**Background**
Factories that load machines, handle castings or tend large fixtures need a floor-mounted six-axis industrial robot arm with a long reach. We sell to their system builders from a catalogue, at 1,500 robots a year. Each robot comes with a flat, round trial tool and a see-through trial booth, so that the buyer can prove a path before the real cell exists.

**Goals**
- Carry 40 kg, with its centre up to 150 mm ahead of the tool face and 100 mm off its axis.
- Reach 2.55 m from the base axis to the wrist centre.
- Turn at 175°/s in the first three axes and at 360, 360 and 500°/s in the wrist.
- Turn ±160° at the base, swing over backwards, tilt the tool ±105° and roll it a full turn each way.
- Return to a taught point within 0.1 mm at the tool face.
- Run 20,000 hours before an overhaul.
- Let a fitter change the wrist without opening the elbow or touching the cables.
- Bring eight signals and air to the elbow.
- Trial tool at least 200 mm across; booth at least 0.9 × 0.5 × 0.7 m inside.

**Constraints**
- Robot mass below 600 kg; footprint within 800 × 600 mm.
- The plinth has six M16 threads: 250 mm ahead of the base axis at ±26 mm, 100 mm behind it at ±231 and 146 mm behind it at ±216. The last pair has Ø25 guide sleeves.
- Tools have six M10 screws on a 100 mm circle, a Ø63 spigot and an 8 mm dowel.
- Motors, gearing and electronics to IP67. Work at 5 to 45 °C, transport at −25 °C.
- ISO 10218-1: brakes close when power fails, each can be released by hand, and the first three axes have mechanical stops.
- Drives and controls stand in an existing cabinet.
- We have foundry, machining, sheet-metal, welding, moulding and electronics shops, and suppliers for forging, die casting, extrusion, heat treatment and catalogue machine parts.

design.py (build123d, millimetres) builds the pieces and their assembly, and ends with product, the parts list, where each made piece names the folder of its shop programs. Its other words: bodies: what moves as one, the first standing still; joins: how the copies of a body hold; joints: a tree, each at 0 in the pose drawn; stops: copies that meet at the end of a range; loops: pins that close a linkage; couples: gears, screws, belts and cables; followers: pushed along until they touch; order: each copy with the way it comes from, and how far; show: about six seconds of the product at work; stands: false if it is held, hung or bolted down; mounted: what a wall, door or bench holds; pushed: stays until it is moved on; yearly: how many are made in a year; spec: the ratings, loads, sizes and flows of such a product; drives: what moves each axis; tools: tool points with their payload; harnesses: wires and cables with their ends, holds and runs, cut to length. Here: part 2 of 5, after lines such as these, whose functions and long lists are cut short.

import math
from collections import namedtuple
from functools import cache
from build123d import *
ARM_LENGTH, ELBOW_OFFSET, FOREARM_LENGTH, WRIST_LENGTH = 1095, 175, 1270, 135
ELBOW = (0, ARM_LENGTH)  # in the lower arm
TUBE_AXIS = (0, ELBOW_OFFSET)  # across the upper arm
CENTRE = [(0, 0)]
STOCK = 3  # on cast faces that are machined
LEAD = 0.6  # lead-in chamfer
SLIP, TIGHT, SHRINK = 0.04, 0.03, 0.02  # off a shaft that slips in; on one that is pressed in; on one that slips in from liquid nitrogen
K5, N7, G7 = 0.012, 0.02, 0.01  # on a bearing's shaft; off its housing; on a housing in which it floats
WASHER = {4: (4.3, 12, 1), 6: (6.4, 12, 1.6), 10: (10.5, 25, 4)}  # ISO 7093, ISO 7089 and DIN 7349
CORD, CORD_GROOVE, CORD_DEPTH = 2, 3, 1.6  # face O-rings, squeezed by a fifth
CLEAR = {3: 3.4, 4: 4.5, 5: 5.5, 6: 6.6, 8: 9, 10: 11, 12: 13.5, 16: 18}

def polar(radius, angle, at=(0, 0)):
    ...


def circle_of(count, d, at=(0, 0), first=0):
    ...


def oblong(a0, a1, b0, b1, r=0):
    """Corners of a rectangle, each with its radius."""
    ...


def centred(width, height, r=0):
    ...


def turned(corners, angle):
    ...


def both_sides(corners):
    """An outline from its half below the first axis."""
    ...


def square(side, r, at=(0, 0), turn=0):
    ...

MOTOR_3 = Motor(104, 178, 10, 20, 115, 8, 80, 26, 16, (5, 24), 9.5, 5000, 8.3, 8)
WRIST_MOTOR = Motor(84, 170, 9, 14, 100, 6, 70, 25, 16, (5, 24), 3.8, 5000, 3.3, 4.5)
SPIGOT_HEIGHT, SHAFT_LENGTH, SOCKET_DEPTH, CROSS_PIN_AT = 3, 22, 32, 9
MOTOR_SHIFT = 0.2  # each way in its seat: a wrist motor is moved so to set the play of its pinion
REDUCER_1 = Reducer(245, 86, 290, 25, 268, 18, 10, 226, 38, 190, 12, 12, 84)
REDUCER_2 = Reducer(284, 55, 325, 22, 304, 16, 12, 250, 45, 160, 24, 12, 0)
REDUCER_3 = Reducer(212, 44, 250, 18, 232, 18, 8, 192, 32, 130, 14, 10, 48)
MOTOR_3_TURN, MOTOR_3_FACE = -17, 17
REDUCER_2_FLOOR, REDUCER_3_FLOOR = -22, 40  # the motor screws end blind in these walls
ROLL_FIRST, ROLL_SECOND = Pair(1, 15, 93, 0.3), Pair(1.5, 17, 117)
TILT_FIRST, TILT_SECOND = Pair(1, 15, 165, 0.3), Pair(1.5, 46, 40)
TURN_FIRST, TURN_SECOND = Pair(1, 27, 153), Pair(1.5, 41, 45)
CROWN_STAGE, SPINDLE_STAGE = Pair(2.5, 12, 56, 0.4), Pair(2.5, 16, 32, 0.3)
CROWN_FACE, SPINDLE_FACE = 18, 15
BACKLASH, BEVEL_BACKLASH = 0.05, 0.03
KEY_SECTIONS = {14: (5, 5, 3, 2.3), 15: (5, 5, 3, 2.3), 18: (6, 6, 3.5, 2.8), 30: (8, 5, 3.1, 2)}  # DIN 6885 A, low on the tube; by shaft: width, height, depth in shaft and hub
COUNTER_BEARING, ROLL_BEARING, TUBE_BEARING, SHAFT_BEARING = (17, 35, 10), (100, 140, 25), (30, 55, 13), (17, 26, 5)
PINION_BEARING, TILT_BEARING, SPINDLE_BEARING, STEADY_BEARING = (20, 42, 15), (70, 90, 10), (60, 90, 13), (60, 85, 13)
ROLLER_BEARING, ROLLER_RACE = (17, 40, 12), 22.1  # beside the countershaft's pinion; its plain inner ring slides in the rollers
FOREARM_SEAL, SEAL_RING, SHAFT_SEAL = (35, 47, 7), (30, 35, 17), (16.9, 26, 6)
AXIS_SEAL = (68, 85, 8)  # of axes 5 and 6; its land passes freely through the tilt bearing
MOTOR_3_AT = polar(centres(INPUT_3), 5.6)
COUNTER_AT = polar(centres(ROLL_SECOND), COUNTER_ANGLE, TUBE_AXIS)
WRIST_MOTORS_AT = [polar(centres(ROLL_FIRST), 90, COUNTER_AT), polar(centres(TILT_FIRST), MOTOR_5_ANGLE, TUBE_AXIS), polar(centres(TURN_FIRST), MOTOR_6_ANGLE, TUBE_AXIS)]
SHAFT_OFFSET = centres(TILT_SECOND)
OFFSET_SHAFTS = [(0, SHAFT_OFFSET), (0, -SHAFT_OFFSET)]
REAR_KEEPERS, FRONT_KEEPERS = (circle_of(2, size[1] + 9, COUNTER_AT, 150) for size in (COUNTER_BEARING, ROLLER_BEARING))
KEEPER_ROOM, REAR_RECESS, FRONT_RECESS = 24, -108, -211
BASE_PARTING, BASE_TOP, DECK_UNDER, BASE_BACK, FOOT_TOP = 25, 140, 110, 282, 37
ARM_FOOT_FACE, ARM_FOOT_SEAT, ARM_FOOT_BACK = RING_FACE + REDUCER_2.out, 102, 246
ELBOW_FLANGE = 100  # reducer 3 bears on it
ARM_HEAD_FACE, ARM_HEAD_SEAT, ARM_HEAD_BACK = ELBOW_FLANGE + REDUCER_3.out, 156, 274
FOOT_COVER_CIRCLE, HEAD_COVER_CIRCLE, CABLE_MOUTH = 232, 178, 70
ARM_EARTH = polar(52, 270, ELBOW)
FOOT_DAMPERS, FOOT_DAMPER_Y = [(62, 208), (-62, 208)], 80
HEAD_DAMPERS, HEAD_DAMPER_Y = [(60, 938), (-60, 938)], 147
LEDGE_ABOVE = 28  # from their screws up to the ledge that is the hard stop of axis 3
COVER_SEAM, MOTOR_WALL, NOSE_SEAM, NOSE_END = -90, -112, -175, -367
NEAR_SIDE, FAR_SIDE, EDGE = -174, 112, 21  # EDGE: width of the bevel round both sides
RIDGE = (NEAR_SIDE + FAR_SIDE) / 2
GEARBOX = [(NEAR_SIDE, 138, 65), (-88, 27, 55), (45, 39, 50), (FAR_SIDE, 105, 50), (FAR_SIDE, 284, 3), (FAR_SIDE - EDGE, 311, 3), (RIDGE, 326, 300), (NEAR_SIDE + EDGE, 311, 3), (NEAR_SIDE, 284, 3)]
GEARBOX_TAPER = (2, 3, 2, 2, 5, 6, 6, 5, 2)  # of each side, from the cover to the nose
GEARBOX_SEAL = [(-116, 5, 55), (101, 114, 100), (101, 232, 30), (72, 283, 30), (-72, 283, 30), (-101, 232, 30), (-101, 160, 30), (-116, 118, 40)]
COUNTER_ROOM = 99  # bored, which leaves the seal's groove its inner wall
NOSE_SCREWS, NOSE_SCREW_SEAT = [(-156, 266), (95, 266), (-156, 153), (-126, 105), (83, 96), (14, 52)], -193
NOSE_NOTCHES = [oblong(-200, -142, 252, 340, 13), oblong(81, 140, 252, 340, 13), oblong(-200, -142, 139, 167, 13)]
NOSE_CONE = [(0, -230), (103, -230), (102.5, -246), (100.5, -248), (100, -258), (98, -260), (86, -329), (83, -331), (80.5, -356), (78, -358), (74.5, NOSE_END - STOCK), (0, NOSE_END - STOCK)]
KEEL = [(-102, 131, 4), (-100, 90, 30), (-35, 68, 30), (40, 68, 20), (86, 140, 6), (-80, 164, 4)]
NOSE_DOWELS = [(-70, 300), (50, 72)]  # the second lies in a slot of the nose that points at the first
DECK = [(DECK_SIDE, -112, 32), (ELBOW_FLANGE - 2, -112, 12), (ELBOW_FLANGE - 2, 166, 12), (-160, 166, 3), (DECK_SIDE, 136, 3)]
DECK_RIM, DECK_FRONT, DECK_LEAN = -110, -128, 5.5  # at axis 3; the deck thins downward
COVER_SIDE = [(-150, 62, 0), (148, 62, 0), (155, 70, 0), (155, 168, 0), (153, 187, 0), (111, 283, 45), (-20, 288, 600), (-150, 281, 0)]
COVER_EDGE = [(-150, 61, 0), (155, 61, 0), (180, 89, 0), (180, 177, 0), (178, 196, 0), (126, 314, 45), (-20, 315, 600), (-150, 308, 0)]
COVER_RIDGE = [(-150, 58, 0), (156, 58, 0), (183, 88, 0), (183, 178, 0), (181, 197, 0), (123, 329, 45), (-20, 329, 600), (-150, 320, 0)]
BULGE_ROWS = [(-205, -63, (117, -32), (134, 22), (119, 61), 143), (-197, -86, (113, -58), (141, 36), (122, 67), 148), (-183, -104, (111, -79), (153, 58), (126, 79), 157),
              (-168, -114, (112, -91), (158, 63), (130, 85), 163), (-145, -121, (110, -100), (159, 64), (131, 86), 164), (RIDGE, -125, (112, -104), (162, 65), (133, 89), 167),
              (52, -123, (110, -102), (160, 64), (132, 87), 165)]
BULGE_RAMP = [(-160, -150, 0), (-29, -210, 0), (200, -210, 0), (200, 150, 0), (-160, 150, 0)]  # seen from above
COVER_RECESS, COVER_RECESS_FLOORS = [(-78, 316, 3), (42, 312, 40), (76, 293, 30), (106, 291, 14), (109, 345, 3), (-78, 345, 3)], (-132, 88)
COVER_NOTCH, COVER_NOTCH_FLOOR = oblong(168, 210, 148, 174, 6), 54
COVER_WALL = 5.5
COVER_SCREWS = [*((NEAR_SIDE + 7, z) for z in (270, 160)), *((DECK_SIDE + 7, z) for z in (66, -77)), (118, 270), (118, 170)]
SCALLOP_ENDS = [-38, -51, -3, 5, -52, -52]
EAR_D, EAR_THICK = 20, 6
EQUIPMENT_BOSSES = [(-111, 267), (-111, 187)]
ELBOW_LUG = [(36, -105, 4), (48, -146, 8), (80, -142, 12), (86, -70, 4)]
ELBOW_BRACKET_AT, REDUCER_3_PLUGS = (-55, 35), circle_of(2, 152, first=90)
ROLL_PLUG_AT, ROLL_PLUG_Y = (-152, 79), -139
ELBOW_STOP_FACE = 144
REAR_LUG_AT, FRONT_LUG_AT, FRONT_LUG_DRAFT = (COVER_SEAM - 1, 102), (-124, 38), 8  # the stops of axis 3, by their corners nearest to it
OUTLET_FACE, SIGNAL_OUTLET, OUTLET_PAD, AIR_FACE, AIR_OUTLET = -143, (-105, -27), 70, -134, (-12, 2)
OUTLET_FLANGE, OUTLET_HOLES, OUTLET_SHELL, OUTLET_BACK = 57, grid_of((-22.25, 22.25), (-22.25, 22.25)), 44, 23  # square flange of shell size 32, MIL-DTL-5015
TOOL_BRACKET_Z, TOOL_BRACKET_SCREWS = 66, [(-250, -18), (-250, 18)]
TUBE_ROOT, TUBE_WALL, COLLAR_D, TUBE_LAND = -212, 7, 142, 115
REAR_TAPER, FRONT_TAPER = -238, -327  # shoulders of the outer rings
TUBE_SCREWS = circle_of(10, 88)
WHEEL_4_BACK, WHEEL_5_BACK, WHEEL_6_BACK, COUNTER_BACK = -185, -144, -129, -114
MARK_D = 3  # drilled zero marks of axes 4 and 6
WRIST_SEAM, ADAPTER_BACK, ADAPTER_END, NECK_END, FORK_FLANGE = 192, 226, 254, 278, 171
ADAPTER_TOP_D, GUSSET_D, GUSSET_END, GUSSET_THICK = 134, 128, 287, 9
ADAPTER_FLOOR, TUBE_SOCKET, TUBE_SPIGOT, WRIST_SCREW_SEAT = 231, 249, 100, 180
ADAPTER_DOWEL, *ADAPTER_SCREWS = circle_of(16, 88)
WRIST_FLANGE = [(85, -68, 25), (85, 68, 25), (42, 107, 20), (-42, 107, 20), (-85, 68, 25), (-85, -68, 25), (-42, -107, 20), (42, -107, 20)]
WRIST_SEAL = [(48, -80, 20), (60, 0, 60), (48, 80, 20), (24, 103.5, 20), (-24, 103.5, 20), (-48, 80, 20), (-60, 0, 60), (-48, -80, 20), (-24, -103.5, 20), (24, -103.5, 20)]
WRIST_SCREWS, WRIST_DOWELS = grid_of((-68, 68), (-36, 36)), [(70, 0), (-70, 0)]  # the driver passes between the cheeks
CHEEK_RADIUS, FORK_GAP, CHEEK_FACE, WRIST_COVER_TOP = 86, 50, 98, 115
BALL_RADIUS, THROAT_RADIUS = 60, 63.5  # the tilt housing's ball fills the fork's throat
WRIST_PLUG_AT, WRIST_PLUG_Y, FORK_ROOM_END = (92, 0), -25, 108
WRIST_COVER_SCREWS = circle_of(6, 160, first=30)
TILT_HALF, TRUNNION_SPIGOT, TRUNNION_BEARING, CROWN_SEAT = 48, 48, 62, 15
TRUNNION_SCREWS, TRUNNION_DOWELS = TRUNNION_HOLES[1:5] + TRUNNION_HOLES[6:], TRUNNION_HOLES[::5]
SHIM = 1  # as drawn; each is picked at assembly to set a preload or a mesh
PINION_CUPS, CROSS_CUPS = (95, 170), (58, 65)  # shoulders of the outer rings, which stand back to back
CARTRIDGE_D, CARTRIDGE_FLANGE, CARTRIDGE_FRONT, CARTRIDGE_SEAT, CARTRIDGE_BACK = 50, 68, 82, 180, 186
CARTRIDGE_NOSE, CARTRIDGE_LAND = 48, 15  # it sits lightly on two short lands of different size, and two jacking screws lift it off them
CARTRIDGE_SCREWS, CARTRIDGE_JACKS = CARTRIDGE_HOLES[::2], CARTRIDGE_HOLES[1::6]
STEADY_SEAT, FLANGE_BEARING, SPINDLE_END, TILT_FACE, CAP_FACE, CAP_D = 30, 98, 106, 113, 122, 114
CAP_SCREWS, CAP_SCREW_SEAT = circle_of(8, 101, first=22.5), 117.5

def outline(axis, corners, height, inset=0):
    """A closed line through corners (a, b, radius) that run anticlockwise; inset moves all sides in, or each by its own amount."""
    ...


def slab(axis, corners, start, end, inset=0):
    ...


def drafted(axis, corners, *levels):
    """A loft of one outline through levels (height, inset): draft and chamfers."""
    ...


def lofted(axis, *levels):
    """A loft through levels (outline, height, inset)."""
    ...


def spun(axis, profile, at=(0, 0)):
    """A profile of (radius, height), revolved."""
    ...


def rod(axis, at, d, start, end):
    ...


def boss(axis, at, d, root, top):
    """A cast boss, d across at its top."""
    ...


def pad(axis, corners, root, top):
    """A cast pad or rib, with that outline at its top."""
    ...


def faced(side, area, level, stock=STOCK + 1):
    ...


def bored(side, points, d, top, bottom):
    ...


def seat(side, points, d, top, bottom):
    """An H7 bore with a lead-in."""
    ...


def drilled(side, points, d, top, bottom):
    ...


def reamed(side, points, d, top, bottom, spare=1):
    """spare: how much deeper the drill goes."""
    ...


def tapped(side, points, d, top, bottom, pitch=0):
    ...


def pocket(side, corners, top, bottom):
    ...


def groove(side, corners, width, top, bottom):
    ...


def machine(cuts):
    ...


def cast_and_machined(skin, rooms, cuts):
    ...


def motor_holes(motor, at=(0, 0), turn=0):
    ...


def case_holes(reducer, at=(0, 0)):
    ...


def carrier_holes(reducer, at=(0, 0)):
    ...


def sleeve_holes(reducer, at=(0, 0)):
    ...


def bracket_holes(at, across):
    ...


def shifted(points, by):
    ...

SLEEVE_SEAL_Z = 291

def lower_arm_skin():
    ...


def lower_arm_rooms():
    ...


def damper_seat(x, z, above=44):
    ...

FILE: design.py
LOWER_ARM_CUTS = [
    faced("-Y", (-135, 135, -135, 135), ARM_FOOT_FACE),
    faced("-Y", (-105, 105, ARM_LENGTH - 105, ARM_LENGTH + 105), ARM_HEAD_FACE),
    *(pocket("-Y", damper_seat(*p), FOOT_DAMPER_Y - 3, FOOT_DAMPER_Y) for p in FOOT_DAMPERS),
    *(pocket("-Y", damper_seat(*p, LEDGE_ABOVE), ARM_HEAD_FACE - STOCK - 1, HEAD_DAMPER_Y) for p in HEAD_DAMPERS),
    seat("-Y", CENTRE, REDUCER_2.out_circle - 50, ARM_FOOT_FACE, ARM_FOOT_FACE + 5),
    seat("-Y", [ELBOW], REDUCER_3.out_circle - 50, ARM_HEAD_FACE, ARM_HEAD_FACE + 5),
    tapped("-Y", FOOT_DAMPERS, 6, FOOT_DAMPER_Y, FOOT_DAMPER_Y + 18),
    tapped("-Y", HEAD_DAMPERS, 6, HEAD_DAMPER_Y, HEAD_DAMPER_Y + 16),
    tapped("-Y", [(0, 208)], 8, 72, 86),
    faced("+Y", (-135, 135, -135, 135), ARM_FOOT_BACK),
    faced("+Y", (-105, 105, ARM_LENGTH - 105, ARM_LENGTH + 105), ARM_HEAD_BACK),
    bored("+Y", CENTRE, REDUCER_2.out_circle + 20, ARM_FOOT_SEAT + STOCK, ARM_FOOT_SEAT),
    bored("+Y", [ELBOW], 150, ARM_HEAD_SEAT + STOCK, ARM_HEAD_SEAT),
    seat("+Y", [ELBOW], REDUCER_3.hollow + 1, ARM_HEAD_SEAT, ARM_HEAD_FACE + 4),
    drilled("-Y", carrier_holes(REDUCER_2), CLEAR[12], ARM_FOOT_FACE, ARM_FOOT_SEAT + STOCK),
    drilled("-Y", carrier_holes(REDUCER_3, ELBOW), CLEAR[10], ARM_HEAD_FACE, ARM_HEAD_SEAT + STOCK),
    tapped("-Y", sleeve_holes(REDUCER_3, ELBOW), 6, ARM_HEAD_FACE + 5, ARM_HEAD_SEAT + 5),
    tapped("+Y", [ARM_EARTH], 4, ARM_HEAD_SEAT, ARM_HEAD_SEAT - 8),
    tapped("+Y", circle_of(6, FOOT_COVER_CIRCLE), 6, ARM_FOOT_BACK, ARM_FOOT_BACK - 11),
    tapped("+Y", circle_of(6, HEAD_COVER_CIRCLE, ELBOW), 6, ARM_HEAD_BACK, ARM_HEAD_BACK - 11),
]


def make_lower_arm():
    return cast_and_machined(lower_arm_skin(), lower_arm_rooms(), LOWER_ARM_CUTS)


# ================================================================ elbow
ELBOW_BRACKET_HOLES = bracket_holes(ELBOW_BRACKET_AT, 90)


def deck_loft(corners, back, *levels):
    """As drafted, but the levels in front of the first lean with the deck."""
    leaning = [outline("X", corners, x, inset).rotate(Axis((x, 0, 0), (0, -1, 0)), DECK_LEAN) for x, inset in levels]
    return Solid.make_loft([outline("X", corners, *back), *leaning], ruled=True)


@cache
def elbow_housing_skin():
    back, r = COVER_SEAM + STOCK, REDUCER_3.flange / 2
    with BuildPart() as housing:
        add(drafted("X", GEARBOX, (back, 0), (NOSE_SEAM - STOCK, GEARBOX_TAPER)))
        add(deck_loft(DECK, (back, 0.5), (DECK_RIM, 1.5), (DECK_FRONT, (20, 2.5, 8, 12, 22))))
        add(drafted("X", oblong(90, ELBOW_STOP_FACE, REAR_LUG_AT[1], 188, 4), (back, 0), (-124, 1)))  # the dampers and the ledge of the lower arm meet these two lugs
        add(drafted("X", oblong(40, ELBOW_STOP_FACE, FRONT_LUG_AT[1], 112, 4), (FRONT_LUG_AT[0], 0), (NOSE_SEAM - STOCK, (FRONT_LUG_DRAFT, 1, 1, 1))))
        add(slab("X", oblong(MOTOR_3_FACE - 24, ELBOW_STOP_FACE + 10, -130, r + 21, 6), COVER_SEAM - 1, back), mode=Mode.SUBTRACT)  # relief beside the ring, for the cutter
        add(slab("Y", [(-100, -106, 4), (-45, -r + 1, 60), (0, -r + 1, 0), (0, r - 1, 0), (-100, r - 1, 4)], MOTOR_3_FACE + 1, ELBOW_FLANGE - 1))
        add(rod("Y", (0, 0), 2 * r, MOTOR_3_FACE + 1, ELBOW_FLANGE + STOCK))
        add(pad("Y", square(MOTOR_3.side, 12, MOTOR_3_AT, MOTOR_3_TURN), 44, MOTOR_3_FACE - STOCK))
        add(drafted("Y", ELBOW_LUG, (30, 4), (36, 0), (70, 1)))
        add([boss("X", p, EAR_D, back, COVER_SEAM - 18) for p in COVER_SCREWS[4:]])
        add([boss("Y", p, 25, NEAR_SIDE + 8, NEAR_SIDE - 4) for p in EQUIPMENT_BOSSES])
        add([pad("X", square(OUTLET_PAD, 10, SIGNAL_OUTLET), -116, OUTLET_FACE - 2), boss("X", AIR_OUTLET, 34, -120, AIR_FACE - 2)])
        add(pad("X", oblong(ROLL_PLUG_Y - 2, -100, ROLL_PLUG_AT[1] - 12, ROLL_PLUG_AT[1] + 12, 3), -125, ROLL_PLUG_AT[0] - 15))
        add(boss("X", (72, 64), 16, NOSE_SEAM - STOCK, -108), mode=Mode.SUBTRACT)  # cores out a heavy corner
    return housing.part


@cache
def elbow_housing_rooms():
    with BuildPart() as gear_room:
        add(boss("X", TUBE_AXIS, 180, NOSE_SEAM - 30, MOTOR_WALL))
        add(boss("X", COUNTER_AT, COUNTER_ROOM - 10, NOSE_SEAM - 30, MOTOR_WALL))
        add(pad("X", oblong(-74, 74, 200, 272, 26), NOSE_SEAM - 30, MOTOR_WALL))
    with BuildPart() as dish:
        add(deck_loft(oblong(-152, 12, -84, 20, 30), (COVER_SEAM + 30, -1), (-101, 0), (DECK_FRONT + 8, (16, 1, 1, 16))))
        add(pad("X", oblong(-118, -70, 0, 60, 8), COVER_SEAM + 30, -98))  # room for the cable tie
        add(boss("X", ELBOW_BRACKET_HOLES[1], 24, -126, COVER_SEAM + 40), mode=Mode.SUBTRACT)
    body, flange = REDUCER_3.body / 2 - STOCK, REDUCER_3.flange / 2 + 1
    reducer_room = spun("Y", [(0, REDUCER_3_FLOOR + 2), (body - 1, REDUCER_3_FLOOR + 2), (body, ELBOW_FLANGE + STOCK), (flange, ELBOW_FLANGE + STOCK), (flange, 160), (0, 160)])
    side_pocket = pad("X", oblong(-150, -111, 166, 256, 12), COVER_SEAM + 30, NOSE_SEAM + 12)
    return [gear_room.part, dish.part, reducer_room, side_pocket]


COUNTER_FRONT, COUNTER_REAR = FRONT_RECESS - ROLLER_BEARING[2], REAR_RECESS + COUNTER_BEARING[2]
ELBOW_HOUSING_CUTS = [
    faced("-X", (NEAR_SIDE - 5, 150, 20, 330), NOSE_SEAM),
    groove("-X", GEARBOX_SEAL, CORD_GROOVE, NOSE_SEAM, NOSE_SEAM + CORD_DEPTH),
    bored("-X", [COUNTER_AT], COUNTER_ROOM, NOSE_SEAM, MOTOR_WALL),
    bored("-X", [COUNTER_AT], COUNTER_BEARING[1] + KEEPER_ROOM, MOTOR_WALL, REAR_RECESS),
    seat("-X", [COUNTER_AT], COUNTER_BEARING[1] - N7, REAR_RECESS, COUNTER_REAR),
    bored("-X", [COUNTER_AT], 29, COUNTER_REAR, COUNTER_REAR + 3.5),
    tapped("-X", REAR_KEEPERS, 4, REAR_RECESS, REAR_RECESS + 8.5),
    faced("-X", tuple(at + s * (OUTLET_PAD / 2 + 2) for at in SIGNAL_OUTLET for s in (-1, 1)), OUTLET_FACE),
    bored("-X", [SIGNAL_OUTLET], OUTLET_SHELL + 0.5, OUTLET_FACE, -114),
    tapped("-X", shifted(OUTLET_HOLES, SIGNAL_OUTLET), 4, OUTLET_FACE, OUTLET_FACE + 10),
    bored("-X", [AIR_OUTLET], 36, AIR_FACE - 3, AIR_FACE),
    tapped("-X", [AIR_OUTLET], 16, AIR_FACE, -116, 1.5),
    tapped("-X", NOSE_SCREWS, 10, NOSE_SEAM, NOSE_SEAM + 27),
    reamed("-X", NOSE_DOWELS, 8, NOSE_SEAM, NOSE_SEAM + 10),
    bored("+Y", CENTRE, REDUCER_3.flange + 6, FAR_SIDE + 1, ELBOW_FLANGE),
    seat("+Y", CENTRE, REDUCER_3.body, ELBOW_FLANGE, REDUCER_3_FLOOR),
    seat("+Y", CENTRE, 55, REDUCER_3_FLOOR, REDUCER_3_FLOOR - 7),
    bored("+Y", CENTRE, 47, REDUCER_3_FLOOR - 7, MOTOR_3_FACE - STOCK - 1),
    bored("+Y", [MOTOR_3_AT], 32, REDUCER_3_FLOOR, MOTOR_3_FACE + 3),
    tapped("+Y", case_holes(REDUCER_3), 8, ELBOW_FLANGE, ELBOW_FLANGE - 30),
    faced("+X", (-210, MOTOR_3_FACE - 2, -115, 330), COVER_SEAM),
    faced("+X", (MOTOR_3_FACE - 24, 150, REDUCER_3.flange / 2 + 4, 330), COVER_SEAM),
    seat("+X", WRIST_MOTORS_AT, WRIST_MOTOR.spigot + 2 * MOTOR_SHIFT, COVER_SEAM, COVER_SEAM - 4),
    bored("+X", WRIST_MOTORS_AT, 32, COVER_SEAM - 4, MOTOR_WALL - 1),
    tapped("+X", [p for at in WRIST_MOTORS_AT for p in motor_holes(WRIST_MOTOR, at)], 6, COVER_SEAM, COVER_SEAM - 16),
    tapped("+X", ELBOW_BRACKET_HOLES, 6, COVER_SEAM, COVER_SEAM - 12),
    tapped("+X", COVER_SCREWS, 6, COVER_SEAM, COVER_SEAM - 12),
    faced("-Y", (0, 155, -65, 80), MOTOR_3_FACE),
    seat("-Y", [MOTOR_3_AT], MOTOR_3.spigot, MOTOR_3_FACE, MOTOR_3_FACE + 4),
    bored("-Y", [ROLL_PLUG_AT], 26, ROLL_PLUG_Y - 4, ROLL_PLUG_Y),
    bored("-Y", REDUCER_3_PLUGS, 28, MOTOR_3_FACE, MOTOR_3_FACE + 3),
    tapped("-Y", [ROLL_PLUG_AT], 16, ROLL_PLUG_Y, ROLL_PLUG_Y + 15, 1.5),
    drilled("-Y", [ROLL_PLUG_AT], 14.5, ROLL_PLUG_Y + 17, -100),
    tapped("-Y", REDUCER_3_PLUGS, 16, MOTOR_3_FACE + 3, REDUCER_3_FLOOR + 4, 1.5),
    tapped("-Y", motor_holes(MOTOR_3, MOTOR_3_AT, MOTOR_3_TURN), 8, MOTOR_3_FACE, MOTOR_3_FACE + 17),
    tapped("-Y", EQUIPMENT_BOSSES, 8, NEAR_SIDE - 4, NEAR_SIDE + 12),
]


def make_elbow_housing():
    return cast_and_machined(elbow_housing_skin(), elbow_housing_rooms(), ELBOW_HOUSING_CUTS)


@cache
def elbow_nose_skin():
    with BuildPart() as nose:
        add(drafted("X", GEARBOX, (NOSE_SEAM + STOCK, [0.9 * t for t in GEARBOX_TAPER]), (-198, [1.3 * t for t in GEARBOX_TAPER]),
                    (-220, (16, 23, 12, 5, 18, 25, 25, 18, 3.5)), (-243, (35, 43, 24, 8, 36, 46, 46, 46, 30))))
        add([pad("X", notch, -260, NOSE_SCREW_SEAT - 2) for notch in NOSE_NOTCHES], mode=Mode.SUBTRACT)
        add(spun("X", NOSE_CONE, TUBE_AXIS))
        add(drafted("X", KEEL, (-215, -2), (-236, 0), (-357, (18, 15, 21, 19, 3, 12)), (NOSE_END + 1, (26, 22, 28, 25, 4, 17))))
        add(pad("X", oblong(-30, 30, TOOL_BRACKET_Z - STOCK, 90, 4), -205, -266))
        add(pad("X", oblong(-12, 12, 262, 290, 3), -215, -249))  # zero mark
    return nose.part


@cache
def elbow_nose_rooms():
    with BuildPart() as room:
        add(spun("X", [(0, -140), (93, -140), (92, -209), (67, -209), (67, REAR_TAPER + STOCK), (63, REAR_TAPER + STOCK), (63, -247), (80, -262), (72, -305), (63, -317),
                       (63, FRONT_TAPER - STOCK), (67, FRONT_TAPER - STOCK), (67, -405), (0, -405)], TUBE_AXIS))
        add(boss("X", COUNTER_AT, COUNTER_ROOM - 16, -140, -209))
    side_pocket = drafted("X", oblong(-160, -111, 178, 241, 12), (-140, -1), (-216, 1), (-231, (2, 2, 2, 19)))
    return [room.part, side_pocket]


DOWEL_LINE = math.degrees(math.atan2(NOSE_DOWELS[0][1] - NOSE_DOWELS[1][1], NOSE_DOWELS[0][0] - NOSE_DOWELS[1][0]))
ELBOW_NOSE_CUTS = [
    faced("+X", (NEAR_SIDE - 5, 120, 20, 330), NOSE_SEAM),
    seat("+X", [TUBE_AXIS], 140 - 2 * N7, -209, REAR_TAPER),
    bored("+X", [COUNTER_AT], ROLLER_BEARING[1] + KEEPER_ROOM, -209, FRONT_RECESS),
    seat("+X", [COUNTER_AT], ROLLER_BEARING[1] - N7, FRONT_RECESS, COUNTER_FRONT),
    bored("+X", [COUNTER_AT], 33, COUNTER_FRONT, COUNTER_FRONT - 2),
    tapped("+X", FRONT_KEEPERS, 4, FRONT_RECESS, FRONT_RECESS - 8.5),
    drilled("+X", NOSE_SCREWS, CLEAR[10], NOSE_SEAM, NOSE_SCREW_SEAT - 1),
    reamed("+X", NOSE_DOWELS[:1], 8.02, NOSE_SEAM, NOSE_SEAM - 11),
    pocket("+X", shifted(turned(centred(10, 8.04, 3.9), DOWEL_LINE), NOSE_DOWELS[1]), NOSE_SEAM, NOSE_SEAM - 11),
    faced("-X", (-85, 85, 90, 260), NOSE_END),
    seat("-X", [TUBE_AXIS], 140 - 2 * N7, NOSE_END, FRONT_TAPER),
    drilled("-X", [polar(73, 90, TUBE_AXIS)], MARK_D - 1, NOSE_END, NOSE_END + 1),
    bored("-X", NOSE_SCREWS, WASHER[10][1] + 1, -268, NOSE_SCREW_SEAT),
    faced("-Z", (-280, -236, -40, 40), TOOL_BRACKET_Z),
    tapped("-Z", TOOL_BRACKET_SCREWS, 6, TOOL_BRACKET_Z, TOOL_BRACKET_Z + 12),
]


def make_elbow_nose():
    return cast_and_machined(elbow_nose_skin(), elbow_nose_rooms(), ELBOW_NOSE_CUTS)


def bulge_level(y, belly, low, facet, high, front):
    return [(-150, 0.86 * belly, 0), (-20, belly, 200), (*low, 16), (*facet, 12), (*high, 22), (-150, front, 0)], y


def scallop(at, end, mouth, wall):
    """The trough in which a near screw of the cover lies; it runs out backward at end."""
    (y, z), start = at, -170 if wall else COVER_SEAM + EAR_THICK
    trough = lambda half, x, tip: [(start, z - half, 0), (x - tip, z - half, 2 * tip), (x, z - half / 2, 4), (x, z + half / 2, 4), (x - tip, z + half, 2 * tip), (start, z + half, 0)]
    return lofted("Y", (trough(14.5, end, 0.4 * (end - COVER_SEAM - EAR_THICK)), mouth - 1, -wall), (trough(12, -55, 8), y + 3 + wall / 2, -wall), (trough(7.5, -60, 4), y + 7 + wall, -wall / 2))


def cover_body(wall):
    """The elbow cover's outside or, with its wall, the room in it."""
    mitre, face = 0.4 * wall, BULGE_ROWS[0][0]
    first, *middle, last = (bulge_level(*row) for row in BULGE_ROWS)
    with BuildPart() as body:
        add(lofted("Y", (first[0], face + wall, (0.2 * wall, 0.2 * wall, wall, mitre, mitre, 0)), *((corners, y + mitre, wall) for corners, y in middle), (last[0], last[1] - wall, wall)))
        add(slab("Z", BULGE_RAMP, -200, 400, (wall, 0, 0, 0, 0)), mode=Mode.INTERSECT)
        side = (wall, wall, *[mitre] * 6)
        add(lofted("Y", (COVER_SIDE, NEAR_SIDE + wall, side), (COVER_EDGE, NEAR_SIDE + EDGE + mitre, wall), (COVER_RIDGE, RIDGE, wall),
                   (COVER_EDGE, FAR_SIDE - EDGE - mitre, wall), (COVER_SIDE, FAR_SIDE - wall, side)))
        for corners, floor, out in ((COVER_RECESS, COVER_RECESS_FLOORS[0], -1), (COVER_RECESS, COVER_RECESS_FLOORS[1], 1), (COVER_NOTCH, COVER_NOTCH_FLOOR, 1)):
            add(drafted("Y", corners, (floor - out * wall, -wall), (floor + out * 60, -wall - 1.5)), mode=Mode.SUBTRACT)
        add([scallop(at, end, mouth, wall) for at, end, mouth in zip(COVER_SCREWS, SCALLOP_ENDS, (NEAR_SIDE, NEAR_SIDE, face, face))], mode=Mode.SUBTRACT)
        for at, end in zip(COVER_SCREWS[4:], SCALLOP_ENDS[4:]):
            r, start = 15 + wall, -170 if wall else COVER_SEAM + EAR_THICK - 1
            add(spun("X", [(0, start), (r, start), (r, end - 14), (r - 4, end + 4 + wall / 2), (r - 12, end + 16 + wall), (0, end + 16 + wall)], at), mode=Mode.SUBTRACT)
        split(bisect_by=Plane.YZ.offset(COVER_SEAM - (35 if wall else 2)))
    return body.part

@cache
def elbow_cover_skin():
    with BuildPart() as cover:
        add(cover_body(0))
        add([rod("X", p, EAR_D, COVER_SEAM - 2, COVER_SEAM + EAR_THICK) for p in COVER_SCREWS[4:]])
    return cover.part


@cache
def elbow_cover_rooms():
    r = REDUCER_3.flange / 2 + 4.5
    with BuildPart() as room:
        add(cover_body(COVER_WALL))
        add(slab("Y", [(COVER_SEAM - 35, -160, 0), (99, -160, 0), (99, -88, 20), (123, -44, 30), (r - 1, -12, 30), (r - 1, r, r - 4), (COVER_SEAM - 35, r, 0)], MOTOR_3_FACE - 6, 150))  # opening for the ring of reducer 3
    return [room.part]


ELBOW_COVER_CUTS = [
    faced("-X", (-210, 135, -130, 335), COVER_SEAM),
    drilled("-X", COVER_SCREWS, CLEAR[6], COVER_SEAM, COVER_SEAM + EAR_THICK + 1),
]


@cache
def make_elbow_cover():
    return cast_and_machined(elbow_cover_skin(), elbow_cover_rooms(), ELBOW_COVER_CUTS)


# ================================================================ wrist castings
@cache
def wrist_adapter_skin():
    top = [(*p, ADAPTER_TOP_D / 2 - 3) for p in circle_of(8, ADAPTER_TOP_D / math.cos(math.pi / 8), first=-22.5)]
    with BuildPart() as adapter:
        add(lofted("X", (WRIST_FLANGE, WRIST_SEAM - STOCK, -0.6), (WRIST_FLANGE, ADAPTER_BACK, 0.2), (top, ADAPTER_END + 2, 2)))
    return adapter.part


@cache
def wrist_adapter_rooms():
    with BuildPart() as room:
        add(pad("X", oblong(-38, 38, -96, 96, 34), WRIST_SEAM - 30, 219))
        add(spun("X", [(0, WRIST_SEAM), (36, WRIST_SEAM), (35, ADAPTER_FLOOR - STOCK), (22, ADAPTER_FLOOR - STOCK), (22, TUBE_SOCKET + STOCK), (47, TUBE_SOCKET + STOCK), (46, ADAPTER_END + 30), (0, ADAPTER_END + 30)]))
    return [room.part]


WRIST_ADAPTER_CUTS = [
    faced("-X", (-90, 90, -112, 112), WRIST_SEAM),
    pocket("-X", oblong(-42, 42, -100.7, 100.7, 36), WRIST_SEAM, 222),
    bored("-X", CENTRE, 48, ADAPTER_FLOOR - STOCK, TUBE_SOCKET + 1),
    bored("-X", CENTRE, 104, WRIST_SEAM, ADAPTER_FLOOR),
    seat("-X", CENTRE, TUBE_BEARING[1] - N7, ADAPTER_FLOOR, ADAPTER_FLOOR + TUBE_BEARING[2]),
    tapped("-X", WRIST_SCREWS, 10, WRIST_SEAM, WRIST_SEAM + 26.5),
    drilled("-X", ADAPTER_SCREWS, CLEAR[6], ADAPTER_FLOOR, TUBE_SOCKET + 1),
    reamed("-X", WRIST_DOWELS, 8, WRIST_SEAM, WRIST_SEAM + 10),
    faced("+X", (-72, 72, -72, 72), ADAPTER_END),
    seat("+X", CENTRE, TUBE_SPIGOT, ADAPTER_END, TUBE_SOCKET),
    reamed("+X", [ADAPTER_DOWEL], 5.02, TUBE_SOCKET, TUBE_SOCKET - 7),
]


def make_wrist_adapter():
    return cast_and_machined(wrist_adapter_skin(), wrist_adapter_rooms(), WRIST_ADAPTER_CUTS)


@cache
def wrist_fork_skin():
    back, inner = FORK_FLANGE + 4, FORK_GAP + 2
    throat = both_sides([(THROAT_RADIUS + 2, -6, 3), (87, -37, 8), (110, -38, 4), (120, -45, 4), (back, -45, 0)])
    spine = both_sides([(104, -36, 0), (115, -54, 6), (160, -54, 0)])
    main_rib = both_sides([(50, -58, 0), (83, -49, 12), (110, -72, 20), (back, -78, 0)])
    outer_rib = both_sides([(96, -46, 0), (back, -66, 0)])
    heel = both_sides([(45, -68, 0), (112, -46, 0), (127, -24, 6)])
    with BuildPart() as fork:
        add(slab("Z", oblong(42, 80, -4, 4), -inner, inner))  # the web that closes the throat behind the ball
        add(rod("Y", (0, 0), 2 * THROAT_RADIUS, -5, 5), mode=Mode.SUBTRACT)
        add(slab("Z", throat, -inner, inner))
        add(drafted("Z", spine, (-17, 5), (-12, 0), (12, 0), (17, 5)))
        add([rod("X", at, 74, 90, back) for at in OFFSET_SHAFTS])  # barrels of the offset shafts
        for s in (1, -1):
            add(spun("Z", [(0, s * FORK_GAP), (CHEEK_RADIUS - 3, s * FORK_GAP), (CHEEK_RADIUS + 1, s * (FORK_GAP + 5)), (CHEEK_RADIUS + 1, s * 74), (CHEEK_RADIUS, s * 76), (CHEEK_RADIUS, s * (CHEEK_FACE + 2)), (0, s * (CHEEK_FACE + 2))]))
            add(slab("Z", main_rib, s * FORK_GAP, s * 61))
            add(drafted("Z", heel, (s * 58, 0), (s * 92, 0), (s * (CHEEK_FACE - 1), 4)))
            add(slab("Z", outer_rib, s * 75, s * 82))
            add(drafted("Z", oblong(92, back + 6, -33, 33, 4), (s * 78, 0), (s * 100, 0), (s * 104, 4)))  # back of the barrel
            add(pad("Y", oblong(153, back, -21, 21, 3), s * 40, s * 70))  # equipment pad
        add([spun("X", [(0, 45), (20, 45), (27, 66), (31, 74), (31, 100), (0, 100)], at) for at in OFFSET_SHAFTS])  # hoods of the bevel pinions
        add(pad("X", oblong(-2, 2, 58, 72, 1), 4 - CHEEK_RADIUS, -CHEEK_RADIUS - 3))  # zero mark
        add(drafted("X", oblong(-9, 9, -87, -60, 3), (4 - CHEEK_RADIUS, 0), (-CHEEK_RADIUS - 14, 3)))  # calibration lug
        add(drafted("X", WRIST_FLANGE, (WRIST_SEAM + STOCK, -0.6), (FORK_FLANGE + 6, 0), (FORK_FLANGE, (0.5, 4, 3, 4) * 2)))
    return fork.part


@cache
def wrist_fork_rooms():
    rooms = []
    for s in (1, -1):
        with BuildPart() as room:
            add(spun("Z", [(r, s * z) for r, z in [(0, 40), (39.5, 40), (39.5, 74), (49, 74), (49.5, 60), (72, 60), (72, 130), (0, 130)]]))
            add(spun("X", [(0, 50), (17, 50), (22, 68), (22, CARTRIDGE_SEAT + STOCK), (31.5, CARTRIDGE_SEAT + STOCK), (31.5, WRIST_SEAM + 30), (0, WRIST_SEAM + 30)], (0, s * SHAFT_OFFSET)))
        rooms.append(room.part)
    return rooms + [pad("X", oblong(-30, 30, -23, 23, 10), WRIST_SEAM + 30, FORK_ROOM_END)]


def cheek_cuts(side):
    s = -1 if side[0] == "-" else 1
    return [bored(side, CENTRE, 2 * CHEEK_RADIUS + 3, s * 104, s * CHEEK_FACE),
            seat(side, CENTRE, 148, s * CHEEK_FACE, s * (TRUNNION_BEARING + 10)),
            seat(side, CENTRE, TILT_BEARING[1] - N7, s * (TRUNNION_BEARING + 10), s * TRUNNION_BEARING),
            seat(side, CENTRE, AXIS_SEAL[1], s * TRUNNION_BEARING, s * (FORK_GAP + 3)),
            tapped(side, WRIST_COVER_SCREWS, 5, s * CHEEK_FACE, s * (CHEEK_FACE - 13))]


WRIST_FORK_CUTS = [
    faced("+X", (-90, 90, -112, 112), WRIST_SEAM),
    groove("+X", WRIST_SEAL, CORD_GROOVE, WRIST_SEAM, WRIST_SEAM - CORD_DEPTH),
    bored("+X", OFFSET_SHAFTS, CARTRIDGE_FLANGE + 1, WRIST_SEAM, CARTRIDGE_SEAT - SHIM),
    seat("+X", OFFSET_SHAFTS, CARTRIDGE_D, CARTRIDGE_SEAT - SHIM, CARTRIDGE_FRONT + CARTRIDGE_LAND),
    seat("+X", OFFSET_SHAFTS, CARTRIDGE_NOSE, CARTRIDGE_FRONT + CARTRIDGE_LAND, CARTRIDGE_FRONT - 1),
    drilled("+X", WRIST_SCREWS, CLEAR[10], WRIST_SEAM, FORK_FLANGE - 1),
    drilled("+X", CENTRE, 10, FORK_ROOM_END + 1, WRIST_PLUG_AT[0]),  # oil way to the plug
    tapped("+X", [p for at in OFFSET_SHAFTS for p in shifted(CARTRIDGE_SCREWS, at)], 4, CARTRIDGE_SEAT - SHIM, CARTRIDGE_SEAT - 16),
    reamed("+X", WRIST_DOWELS, 8.02, WRIST_SEAM, WRIST_SEAM - 11),
    *cheek_cuts("+Z"), *cheek_cuts("-Z"),
    bored("-Y", [WRIST_PLUG_AT], 23, -42, WRIST_PLUG_Y),
    tapped("-Y", [WRIST_PLUG_AT], 16, WRIST_PLUG_Y, -1, 1.5),
    tapped("-Y", [(162, -10), (162, 10)], 6, -70, -58),
    bored("-X", WRIST_SCREWS, WASHER[10][1] + 1, FORK_FLANGE - 1, WRIST_SCREW_SEAT),
]


def make_wrist_fork():
    return cast_and_machined(wrist_fork_skin(), wrist_fork_rooms(), WRIST_FORK_CUTS)


@cache
def tilt_housing_skin():
    side = TILT_HALF + STOCK
    with BuildPart() as housing:
        Sphere(BALL_RADIUS, rotation=(90, 0, 90))
        add(spun("Y", [(0, -side - 1), (37, -side - 1), (40, -42), (40, 42), (37, side + 1), (0, side + 1)]), clean=False)
        add(drafted("X", oblong(-side, side, -70, 70), (-70, 1.9), (0, 0.2), (70, 1.9)), mode=Mode.INTERSECT, clean=False)
        add(spun("Z", [(0, 6), (47.5, 6), (47.5, 89), (CAP_D / 2, 97), (CAP_D / 2, TILT_FACE + 2), (0, TILT_FACE + 4.5)]), clean=False)
        add(drafted("X", oblong(46, CAP_D / 2 + 2.5, 96, 110, 3), (-2.5, 1.5), (0, 0), (2.5, 1.5)), clean=False)  # zero mark
    return housing.part


@cache
def tilt_housing_rooms():
    with BuildPart() as room:
        Sphere(BALL_RADIUS - 8, rotation=(90, 0, 90))
        add(slab("X", oblong(-32, 32, -BALL_RADIUS, STEADY_SEAT - 4), -BALL_RADIUS, BALL_RADIUS), mode=Mode.INTERSECT)
        add(rod("Y", (0, 0), TRUNNION_SPIGOT - 5, -75, 75))
        add(spun("Z", [(0, 12), (40, 12), (40.5, 145), (0, 145)]))
    return [room.part]


TILT_HOUSING_CUTS = [
    faced("+Z", (-62, 62, -62, 62), TILT_FACE),
    seat("+Z", CENTRE, SPINDLE_BEARING[1], TILT_FACE, FLANGE_BEARING),
    bored("+Z", CENTRE, STEADY_BEARING[1] + 1.5, FLANGE_BEARING, STEADY_SEAT + 15),
    seat("+Z", CENTRE, STEADY_BEARING[1] + G7, STEADY_SEAT + 15, STEADY_SEAT - 1),
    bored("+Z", CENTRE, 84, STEADY_SEAT - 1, 10),
    tapped("+Z", CAP_SCREWS, 4, TILT_FACE, TILT_FACE - 11),
    *(cut for side, s in (("+Y", 1), ("-Y", -1)) for cut in (
        faced(side, (-45, 45, -45, 45), s * TILT_HALF),
        seat(side, CENTRE, TRUNNION_SPIGOT, s * TILT_HALF, s * 31),
        tapped(side, TRUNNION_SCREWS[1:-1], 5, s * TILT_HALF, s * 37.5),
        tapped(side, TRUNNION_SCREWS[::7], 5, s * TILT_HALF, s * 35),  # these two run into the spindle's bore
        reamed(side, TRUNNION_DOWELS, 5.02, s * TILT_HALF, s * 41))),
]


def make_tilt_housing():
    return cast_and_machined(tilt_housing_skin(), tilt_housing_rooms(), TILT_HOUSING_CUTS)


# ================================================================ turned pieces and gears
# A turned piece: outside and bore as (radius, z), grooves as (diameter, from, to), spur teeth as (module, count, shift, from, to),
# bevel teeth, the bore that has a keyway, what is drilled or milled afterwards, and grooves in the bore.
Round = namedtuple("Round", "outside bore grooves spur bevel keyway cuts recesses", defaults=[(), (), None, None, 0, (), ()])
Bevel = namedtuple("Bevel", "module count shift mate face")


def pinion_of(pair):
    return pair.module, pair.pinion, pair.shift


def wheel_of(pair):
    return pair.module, pair.wheel, -pair.shift


def bevels(pair, face):
    return Bevel(*pinion_of(pair), pair.wheel, face), Bevel(*wheel_of(pair), pair.pinion, face)


BEVEL_PINION, CROWN = bevels(CROWN_STAGE, CROWN_FACE)
CROSS_PINION, SPINDLE_WHEEL = bevels(SPINDLE_STAGE, SPINDLE_FACE)
GAP_FROM, GAP_TO = 0.5, 1.22  # a bevel gap's run, in cone distances


def steps(z, *stretches):
    """From z on: (diameter, to), or (diameter, diameter, to) for a cone."""
    points = []
    for *d, end in stretches:
        points += [p for p in ((d[0] / 2, z), (d[-1] / 2, end)) if p not in points[-1:]]
        z = end
    return points


def broken(points, inside=False):
    """The profile with a lead-in on each end and on each shoulder's edge."""
    s = -1 if inside else 1
    line = [(points[0][0] - s * 5, points[0][1]), *points, (points[-1][0] - s * 5, points[-1][1])]
    out = []
    for (r0, z0), (r, z), (r1, z1) in zip(line, line[1:], line[2:]):
        if z0 == z and s * (r - r0) > 0.85 and r1 == r and z1 - z > 1.4:
            out += [(r - s * LEAD, z), (r, z + LEAD)]
        elif z1 == z and s * (r - r1) > 0.85 and r0 == r and z - z0 > 1.4:
            out += [(r, z - LEAD), (r - s * LEAD, z)]
        else:
            out.append((r, z))
    return out


def half_tooth(module, count, r, shift=0, backlash=BACKLASH):
    """Half the angle, in radians, of a 20 degree involute tooth at radius r."""
    pitch, slant = module * count / 2, math.radians(20)
    involute = lambda at: math.tan(a := math.acos(min(pitch * math.cos(slant) / at, 1))) - a
    return module * (math.pi / 2 + 2 * shift * math.tan(slant) - backlash) / (2 * pitch) + involute(pitch) - involute(r)


def spur_gaps(module, count, shift, start, end):
    pitch = module * count / 2
    root, tip = pitch + (shift - 1.25) * module, pitch + (shift + 1.1) * module
    low = max(pitch * math.cos(math.radians(20)), root + 0.3 * module) + 0.02
    flank = [(r, math.degrees(half_tooth(module, count, r, shift))) for r in (low, (low + tip) / 2, tip)]
    foot = (root, flank[0][1] + math.degrees(0.17 * module / root))
    edges = []
    for k in range(count):
        up, down, following = ([(*polar(r, 360 * n / count + s * a), start) for r, a in (foot, *flank)] for n, s in ((k, -1), (k, 1), (k + 1, -1)))
        edges += [Edge.make_line(*up[:2]), Edge.make_three_point_arc(*up[1:]), Edge.make_line(up[3], down[3]),
                  Edge.make_three_point_arc(*down[:0:-1]), Edge.make_line(down[1], down[0]), Edge.make_line(down[0], following[0])]
    return Solid.extrude(Face(Wire.make_circle(tip + 5, Plane.XY.offset(start)), [Wire(edges)]), (0, 0, end - start))


def cone_of(gear):
    """Pitch angle in radians, and cone distance."""
    return math.atan2(gear.count, gear.mate), gear.module * math.hypot(gear.count, gear.mate) / 2


def bevel_point(gear, height, toe=False):
    """(radius, z) of the point that lies so many modules above the middle of a tooth, at its heel or toe."""
    angle, distance = cone_of(gear)
    h, scale = gear.module * (height + gear.shift), 1 - toe * gear.face / distance
    return round(scale * (distance * math.sin(angle) + h * math.cos(angle)), 1), round(scale * (distance * math.cos(angle) - h * math.sin(angle)), 1)


def tip_cone(gear):
    return [bevel_point(gear, 1, True), bevel_point(gear, 1)]


def bevel_flank(gear):
    """One flank of the gap that lies on +x, from root to tip, in the plane that touches the back cone."""
    angle, distance = cone_of(gear)
    virtual, along, points = gear.count / math.cos(angle), Vector(math.sin(angle), 0, math.cos(angle)), []
    for height in (-1.25, -0.65, -0.1, 0.5, 1.1):
        h = gear.module * (height + gear.shift)
        turn = math.pi / gear.count - half_tooth(gear.module, virtual, gear.module * virtual / 2 + h, gear.shift, BEVEL_BACKLASH) / math.cos(angle)
        p = Vector(*polar(distance * math.sin(angle) + h * math.cos(angle), math.degrees(turn)), distance * math.cos(angle) - h * math.sin(angle))
        points.append(p * (distance / p.dot(along)))
    return points


def bevel_gaps(gear):
    flank = bevel_flank(gear)
    angle, _ = cone_of(gear)
    flank.append(flank[-1] + Vector(math.cos(angle), 0, -math.sin(angle)) * gear.module)
    section = flank + [Vector(p.X, -p.Y, p.Z) for p in flank[::-1]]
    toe, heel = ([p * s for p in section] for s in (GAP_FROM, GAP_TO))
    walls = [(toe[k - 1], toe[k], heel[k], heel[k - 1]) for k in range(len(section))]
    gap = Solid(Shell([Face(Wire.make_polygon(f)) for f in (toe, heel, *walls)]))
    return [gap.rotate(Axis.Z, 360 * (k + 0.5) / gear.count) for k in range(gear.count)]


def hexagon(across, start, end):
    return slab("Z", [(*p, 0) for p in circle_of(6, across / math.cos(math.pi / 6))], start, end)


def make_round(piece):
    with BuildPart() as part:
        for profile, mode in ((broken(piece.outside), Mode.ADD), (piece.bore and broken(piece.bore, True), Mode.SUBTRACT)):
            if profile:
                if mode == Mode.SUBTRACT and piece.bore[0][1] > piece.outside[0][1]:  # a blind bore
                    profile = [piece.bore[0], *profile[2:]]
                with BuildSketch(Plane.XZ):
                    Polygon((0, profile[0][1]), *profile, (0, profile[-1][1]), align=None)
                revolve(axis=Axis.Z, mode=mode)
        for d, start, end in piece.grooves:
            add(spun("Z", [(d / 2, start), (d / 2 + 5, start), (d / 2 + 5, end), (d / 2, end)]), mode=Mode.SUBTRACT)
        for d, start, end in piece.recesses:
            add(rod("Z", (0, 0), d, start, end), mode=Mode.SUBTRACT)
        if piece.keyway:
            width, _, _, depth = KEY_SECTIONS[piece.keyway]
            add(slab("Z", oblong(0, piece.keyway / 2 + depth, -width / 2, width / 2), piece.outside[0][1], piece.outside[-1][1]), mode=Mode.SUBTRACT)
        machine(piece.cuts)
        if piece.spur:
            add(spur_gaps(*piece.spur), mode=Mode.SUBTRACT, clean=False)
        if piece.bevel:
            add(bevel_gaps(piece.bevel), mode=Mode.SUBTRACT, clean=False)
    return part.part


def gear(teeth, start, end, before=(), after=(), **more):
    """A spur gear with teeth from start to end; before (with its own start) and after are its hubs."""
    module, count, shift = teeth
    return Round(steps(*(before or [start]), (module * (count + 2 + 2 * shift), end), *after), spur=(*teeth, start, end), **more)


def crown(seat, bore, hub=(), **more):
    """A dished crown wheel; z is measured from the apex of its cone."""
    toe, heel = tip_cone(CROWN)
    outside = [toe, heel, (heel[0], CROWN_BACK), *steps(CROWN_BACK, *hub)]
    return Round(outside, steps(toe[1], (103, seat), (bore, outside[-1][1])), bevel=CROWN, **more)


def spacer(shaft, start, end):
    return Round(steps(start, (shaft + 7, end)), steps(start, (shaft + 0.2, end)))


def keyseat(d, z, length):
    width, _, depth, _ = KEY_SECTIONS[d]
    return pocket("+X", shifted(centred(width, length, width / 2 - 0.1), (0, z)), d / 2 + 0.2, d / 2 - depth)


def motor_pinion(pair, wheel_back, *neck):
    """neck: from the teeth to the shank."""
    d = WRIST_MOTOR.socket
    return gear(pinion_of(pair), wheel_back - WHEEL_WIDTH - 1, wheel_back + 0.5, after=[*neck, (SHANK, MOTOR_WALL + SOCKET_DEPTH)],
                cuts=[drilled("+X", [(0, COVER_SEAM - CROSS_PIN_AT)], WRIST_MOTOR.pin[0], d / 2 + 0.2, -d / 2 - 1)])


def run_out(piece, end):
    """The gear with its gaps cut on through the cone behind its teeth."""
    return piece._replace(spur=(*piece.spur[:4], end))


def sleeve(reducer, d, wall, length, ring_at):
    """Keeps the oil from the harness, which enters by a bell mouth: an O-ring seals it in the carrier, and a lip seal runs on its hardened far end, behind a lead-in of 15 degrees."""
    mouth = d - 2 * wall + 0.6
    return Round(steps(-5, (reducer.hollow + 32, 0), (reducer.hollow - SLIP, ring_at + 5), (d + 1, length - SEAL_LAND), (d - SLIP, length - 4), (d - SLIP, d - 2.2, length)), steps(-5, (d - 2 * wall + 10, d - 2 * wall, 2), (d - 2 * wall, length - LINER_SEAT - 1), (mouth, length)),
                 [(reducer.hollow - 2 * CORD_DEPTH, ring_at - 1.4, ring_at + 1.4)], cuts=[drilled("-Z", sleeve_holes(reducer), CLEAR[6], -5, 1)],
                 recesses=[(mouth + 2 * BARB + BARB_PLAY, length - LINER_SEAT + 1, length - BARB_AT + BARB_PLAY)])


def liner(sleeve, wall, length):
    """Lines a sleeve so that the harness rubs on plastic. It has a bell mouth at each end, and is pressed in up to a collar, which begins at z = 0 and covers the sleeve's edge.
    Its barb snaps into the sleeve's recess, and keeps it there when the cold has loosened the fit."""
    d = 2 * sleeve.bore[-1][0]
    bore = round(d - 2 * wall)
    return Round(steps(-length, (d - 1, -LINER_SEAT), (d - 1, d + 2 * BARB, BARB_RAMP - LINER_SEAT), (d + 2 * BARB, 0), (d + 3, 2.5)),
                 steps(-length, (d - 3, bore + 1, 4 - length), (bore + 1, bore, 7 - length), (bore, -7), (bore, bore + 1, -3), (bore + 1, bore + wall + 1, 0.5), (bore + wall + 1, d + 0.5, 2.5)),
                 grooves=[(d + 3 * TIGHT, -BARB_AT, 0)])


# Along the forearm z is measured from axis 3
# Bevel teeth are straight. All teeth are cut before hardening and polished in the tumbler after it, but not ground
WHEEL_WIDTH, SEAL_LAND, LINER_SEAT = 12, 28, 12
BARB, BARB_AT, BARB_RAMP, BARB_PLAY = 0.4, 6.5, 3.5, 0.2  # of each liner: height, distance from the collar, lead-in, and room in its recess
SHANK, PINION_NECK, PINION_BODY = WRIST_MOTOR.socket + SHRINK, 13, 22  # the hob runs out in the neck
PLANE_6, PLANE_5, SHAFT_GEAR_FRONT = (193, 202), (210, 221), 188  # of the spur pairs in the wrist
TO_WRIST = -FOREARM_LENGTH
TUBE_END, DRIVE_NOSE, DRIVE_TAIL, WHEEL_5_CLIP = TO_WRIST + TUBE_SOCKET, TO_WRIST + PLANE_6[1] + 1, WHEEL_6_BACK - 4, WHEEL_5_BACK - 10
# The drive tube is located at the wrist and floats in the roll wheel; the drive shaft likewise floats in the tube's tail, where two seals stand back to back.
TUBE_SHOULDERS = TO_WRIST + ADAPTER_FLOOR + TUBE_BEARING[2], WHEEL_4_BACK - TUBE_BEARING[2]
SEAL_BACKS = TUBE_SHOULDERS[0] + 14, TUBE_SHOULDERS[1] - 14
TAIL_BEARING, WHEEL_6_HUB = DRIVE_TAIL - 2 * SHAFT_SEAL[2] - 1 - SHAFT_BEARING[2], (DRIVE_TAIL + 2, DRIVE_TAIL + 16)
CARRIER_D, CARRIER_END, CLAMP_THICK = 77, SEAL_BACKS[0] + 3, 3
BASE_SLEEVE_D, BASE_SLEEVE_RING, ELBOW_SLEEVE_D, ELBOW_SLEEVE_RING = 80, 36, 45, 30
BASE_SLEEVE_END, ELBOW_SLEEVE_END = SLEEVE_SEAL_Z + 10, MOTOR_3_FACE + 2
BASE_SLEEVE = sleeve(REDUCER_1, BASE_SLEEVE_D, 4, BASE_SLEEVE_END - DECK_UNDER, BASE_SLEEVE_RING)
ELBOW_SLEEVE = sleeve(REDUCER_3, ELBOW_SLEEVE_D, 3, ARM_HEAD_SEAT - ELBOW_SLEEVE_END, ELBOW_SLEEVE_RING)
CROWN_BACK, CROWN_LEVEL = CROWN_SEAT + 10, SHAFT_OFFSET + CROWN_SEAT
# Each bevel pinion's bearings are clamped between its head and a nut or hub, and the shim at the spacer sets their preload on the bench.
# The meshes are set by shims under the cartridges' flanges, under the two crowns and under the spindle bearing, before the offset gears go on.
PINION_HEAD, PINION_NUT = PINION_CUPS[0] - PINION_BEARING[2], PINION_CUPS[1] + PINION_BEARING[2]
NUT_THICK, NUT_PITCH = 6, 1
PINION_HUB = PINION_NUT + NUT_THICK
CROSS_HEAD, CROSS_HUB, CROSS_END = CROSS_CUPS[0] - PINION_BEARING[2], CROSS_CUPS[1] + PINION_BEARING[2], 99
# Every wheel on a shaft is pressed on and keyed. Keys: shaft diameter, place and length
KEY_4, KEY_5, KEY_6 = (18, COUNTER_BACK - 5, 12), (30, WHEEL_5_CLIP - 15.5, 25), (14, WHEEL_6_HUB[0] + 7, 12)
TUBE_GEAR_KEY, SHAFT_GEAR_KEY, PINION_KEY, CROWN_KEY = (30, TO_WRIST + 220.5, 18), (15, TO_WRIST + 195, 12), (18, 207, 22), (18, CROSS_HUB + 9.8, 16)
TRUNNION_LAND = TILT_HALF + 5, TRUNNION_BEARING - 0.6  # hardened, behind a lead-in of 15 degrees
TRUNNION = (TILT_HALF - 4, (TRUNNION_SPIGOT - SLIP / 2, TILT_HALF), (AXIS_SEAL[0] - 2.5, AXIS_SEAL[0], TRUNNION_LAND[0]), (AXIS_SEAL[0], TRUNNION_LAND[1]),
            (TILT_BEARING[0] + K5, TRUNNION_BEARING + TILT_BEARING[2] + SHIM))
TRUNNION_COLLAR, CROWN_BORE, HOLLOW_TOP = 78, 30, CROSS_HUB - 1
TRUNNION_FOOT = reamed("-Z", TRUNNION_DOWELS, 5 - TIGHT, TILT_HALF, TILT_HALF + 9)
FLANGE_SHOULDER = FLANGE_BEARING + SPINDLE_BEARING[2]
ROUNDS = {
    "roll_wheel": gear(wheel_of(ROLL_SECOND), -205, WHEEL_4_BACK, [TUBE_ROOT - 5, (CARRIER_D - SLIP, TUBE_ROOT), (112, -205)],
                       bore=steps(TUBE_ROOT - 5, (38, SEAL_BACKS[1]), (FOREARM_SEAL[1], TUBE_SHOULDERS[1] - 1.5), (TUBE_BEARING[1] + G7, WHEEL_4_BACK)),
                       cuts=[bored("+Z", TUBE_SCREWS, 11, WHEEL_4_BACK, WHEEL_4_BACK - 7), drilled("+Z", TUBE_SCREWS, CLEAR[6], WHEEL_4_BACK - 7, TUBE_ROOT - 1)]),
    "seal_carrier": Round(steps(TUBE_END, (CARRIER_D + 2 * TIGHT, CARRIER_END)), steps(TUBE_END, (FOREARM_SEAL[1], SEAL_BACKS[0]), (38, CARRIER_END))),
    "countershaft": gear(pinion_of(ROLL_SECOND), -206, -184, [COUNTER_FRONT, (17 + K5, FRONT_RECESS), (21, -206)],
                         [(21, COUNTER_BACK - WHEEL_WIDTH), (18 + TIGHT, REAR_RECESS - 0.5), (17 + K5, COUNTER_REAR + 2.5)], grooves=[(16.2, COUNTER_REAR, COUNTER_REAR + 1.1)], cuts=[keyseat(*KEY_4)]),
    "counter_wheel": gear(wheel_of(ROLL_FIRST), COUNTER_BACK - WHEEL_WIDTH, COUNTER_BACK, after=[(30, REAR_RECESS - 2), (26, REAR_RECESS)], bore=steps(COUNTER_BACK - WHEEL_WIDTH, (18, REAR_RECESS)), keyway=18,
                          cuts=[drilled("-Z", circle_of(4, math.dist(*REAR_KEEPERS), first=45), 13, COUNTER_BACK - WHEEL_WIDTH, COUNTER_BACK + 1)]),  # the bearing's screws go in through these
    "motor_4_pinion": motor_pinion(ROLL_FIRST, COUNTER_BACK, (PINION_NECK, MOTOR_WALL + 2.5), (PINION_NECK, SHANK, MOTOR_WALL + 8)),
    "motor_5_pinion": run_out(motor_pinion(TILT_FIRST, WHEEL_5_BACK, (17.6, PINION_NECK, WHEEL_5_BACK + 5), (PINION_NECK, WHEEL_5_BACK + 11), (PINION_NECK, PINION_BODY, WHEEL_5_BACK + 19),
                                           (PINION_BODY, MOTOR_WALL - 3), (PINION_BODY, SHANK, MOTOR_WALL - 0.5)), WHEEL_5_BACK + 5),
    "motor_6_pinion": motor_pinion(TURN_FIRST, WHEEL_6_BACK, (PINION_BODY, MOTOR_WALL - 3), (PINION_BODY, SHANK, MOTOR_WALL - 0.5)),
    "tilt_wheel": gear(wheel_of(TILT_FIRST), WHEEL_5_BACK - WHEEL_WIDTH, WHEEL_5_BACK, [WHEEL_4_BACK, (40, WHEEL_4_BACK + 2), (56, WHEEL_5_BACK - WHEEL_WIDTH)],
                       bore=steps(WHEEL_4_BACK, (30 + K5 - TIGHT, WHEEL_5_CLIP), (42, WHEEL_5_BACK)), keyway=30),
    "turn_wheel": gear(wheel_of(TURN_FIRST), WHEEL_6_BACK - WHEEL_WIDTH, WHEEL_6_BACK, after=[(48, WHEEL_6_HUB[1])],
                       bore=steps(WHEEL_6_BACK - WHEEL_WIDTH, (33, WHEEL_6_HUB[0]), (14, WHEEL_6_HUB[1])), keyway=14),
    "drive_tube": Round(steps(DRIVE_NOSE, (30 - SLIP, TO_WRIST + PLANE_5[0]), (30 + K5, TUBE_SHOULDERS[0] + SEAL_RING[2]), (32, TUBE_SHOULDERS[1] - SEAL_RING[2]), (30 + K5, WHEEL_5_CLIP + 1), (30 - SLIP, DRIVE_TAIL)),
                        steps(DRIVE_NOSE, (26 - N7 / 2, DRIVE_NOSE + 5), (21, TAIL_BEARING - 0.5), (26 + G7, DRIVE_TAIL)), [(28.6, WHEEL_5_CLIP, WHEEL_5_CLIP + 1.6)],
                        cuts=[keyseat(*KEY_5), keyseat(*TUBE_GEAR_KEY)]),
    "drive_shaft": Round(steps(TO_WRIST + SHAFT_GEAR_FRONT - 1, (15 + TIGHT, DRIVE_NOSE + 0.2), (17 + K5, DRIVE_NOSE + 5), (19, TAIL_BEARING), (17 + K5, TAIL_BEARING + 5), (SHAFT_SEAL[0], DRIVE_TAIL),
                               (SHAFT_SEAL[0], 15.8, WHEEL_6_HUB[0]), (14 + TIGHT, WHEEL_6_HUB[1] + 0.5), (14 - SLIP, WHEEL_6_HUB[1] + 2.5)),
                         grooves=[(13.4, WHEEL_6_HUB[1], WHEEL_6_HUB[1] + 1.1)], cuts=[keyseat(*KEY_6), keyseat(*SHAFT_GEAR_KEY)]),
    "drive_tube_gear": gear(pinion_of(TILT_SECOND), *PLANE_5, after=[(48, ADAPTER_FLOOR - 2), (40, ADAPTER_FLOOR)], bore=steps(PLANE_5[0], (30 + K5 - TIGHT, ADAPTER_FLOOR)), keyway=30),
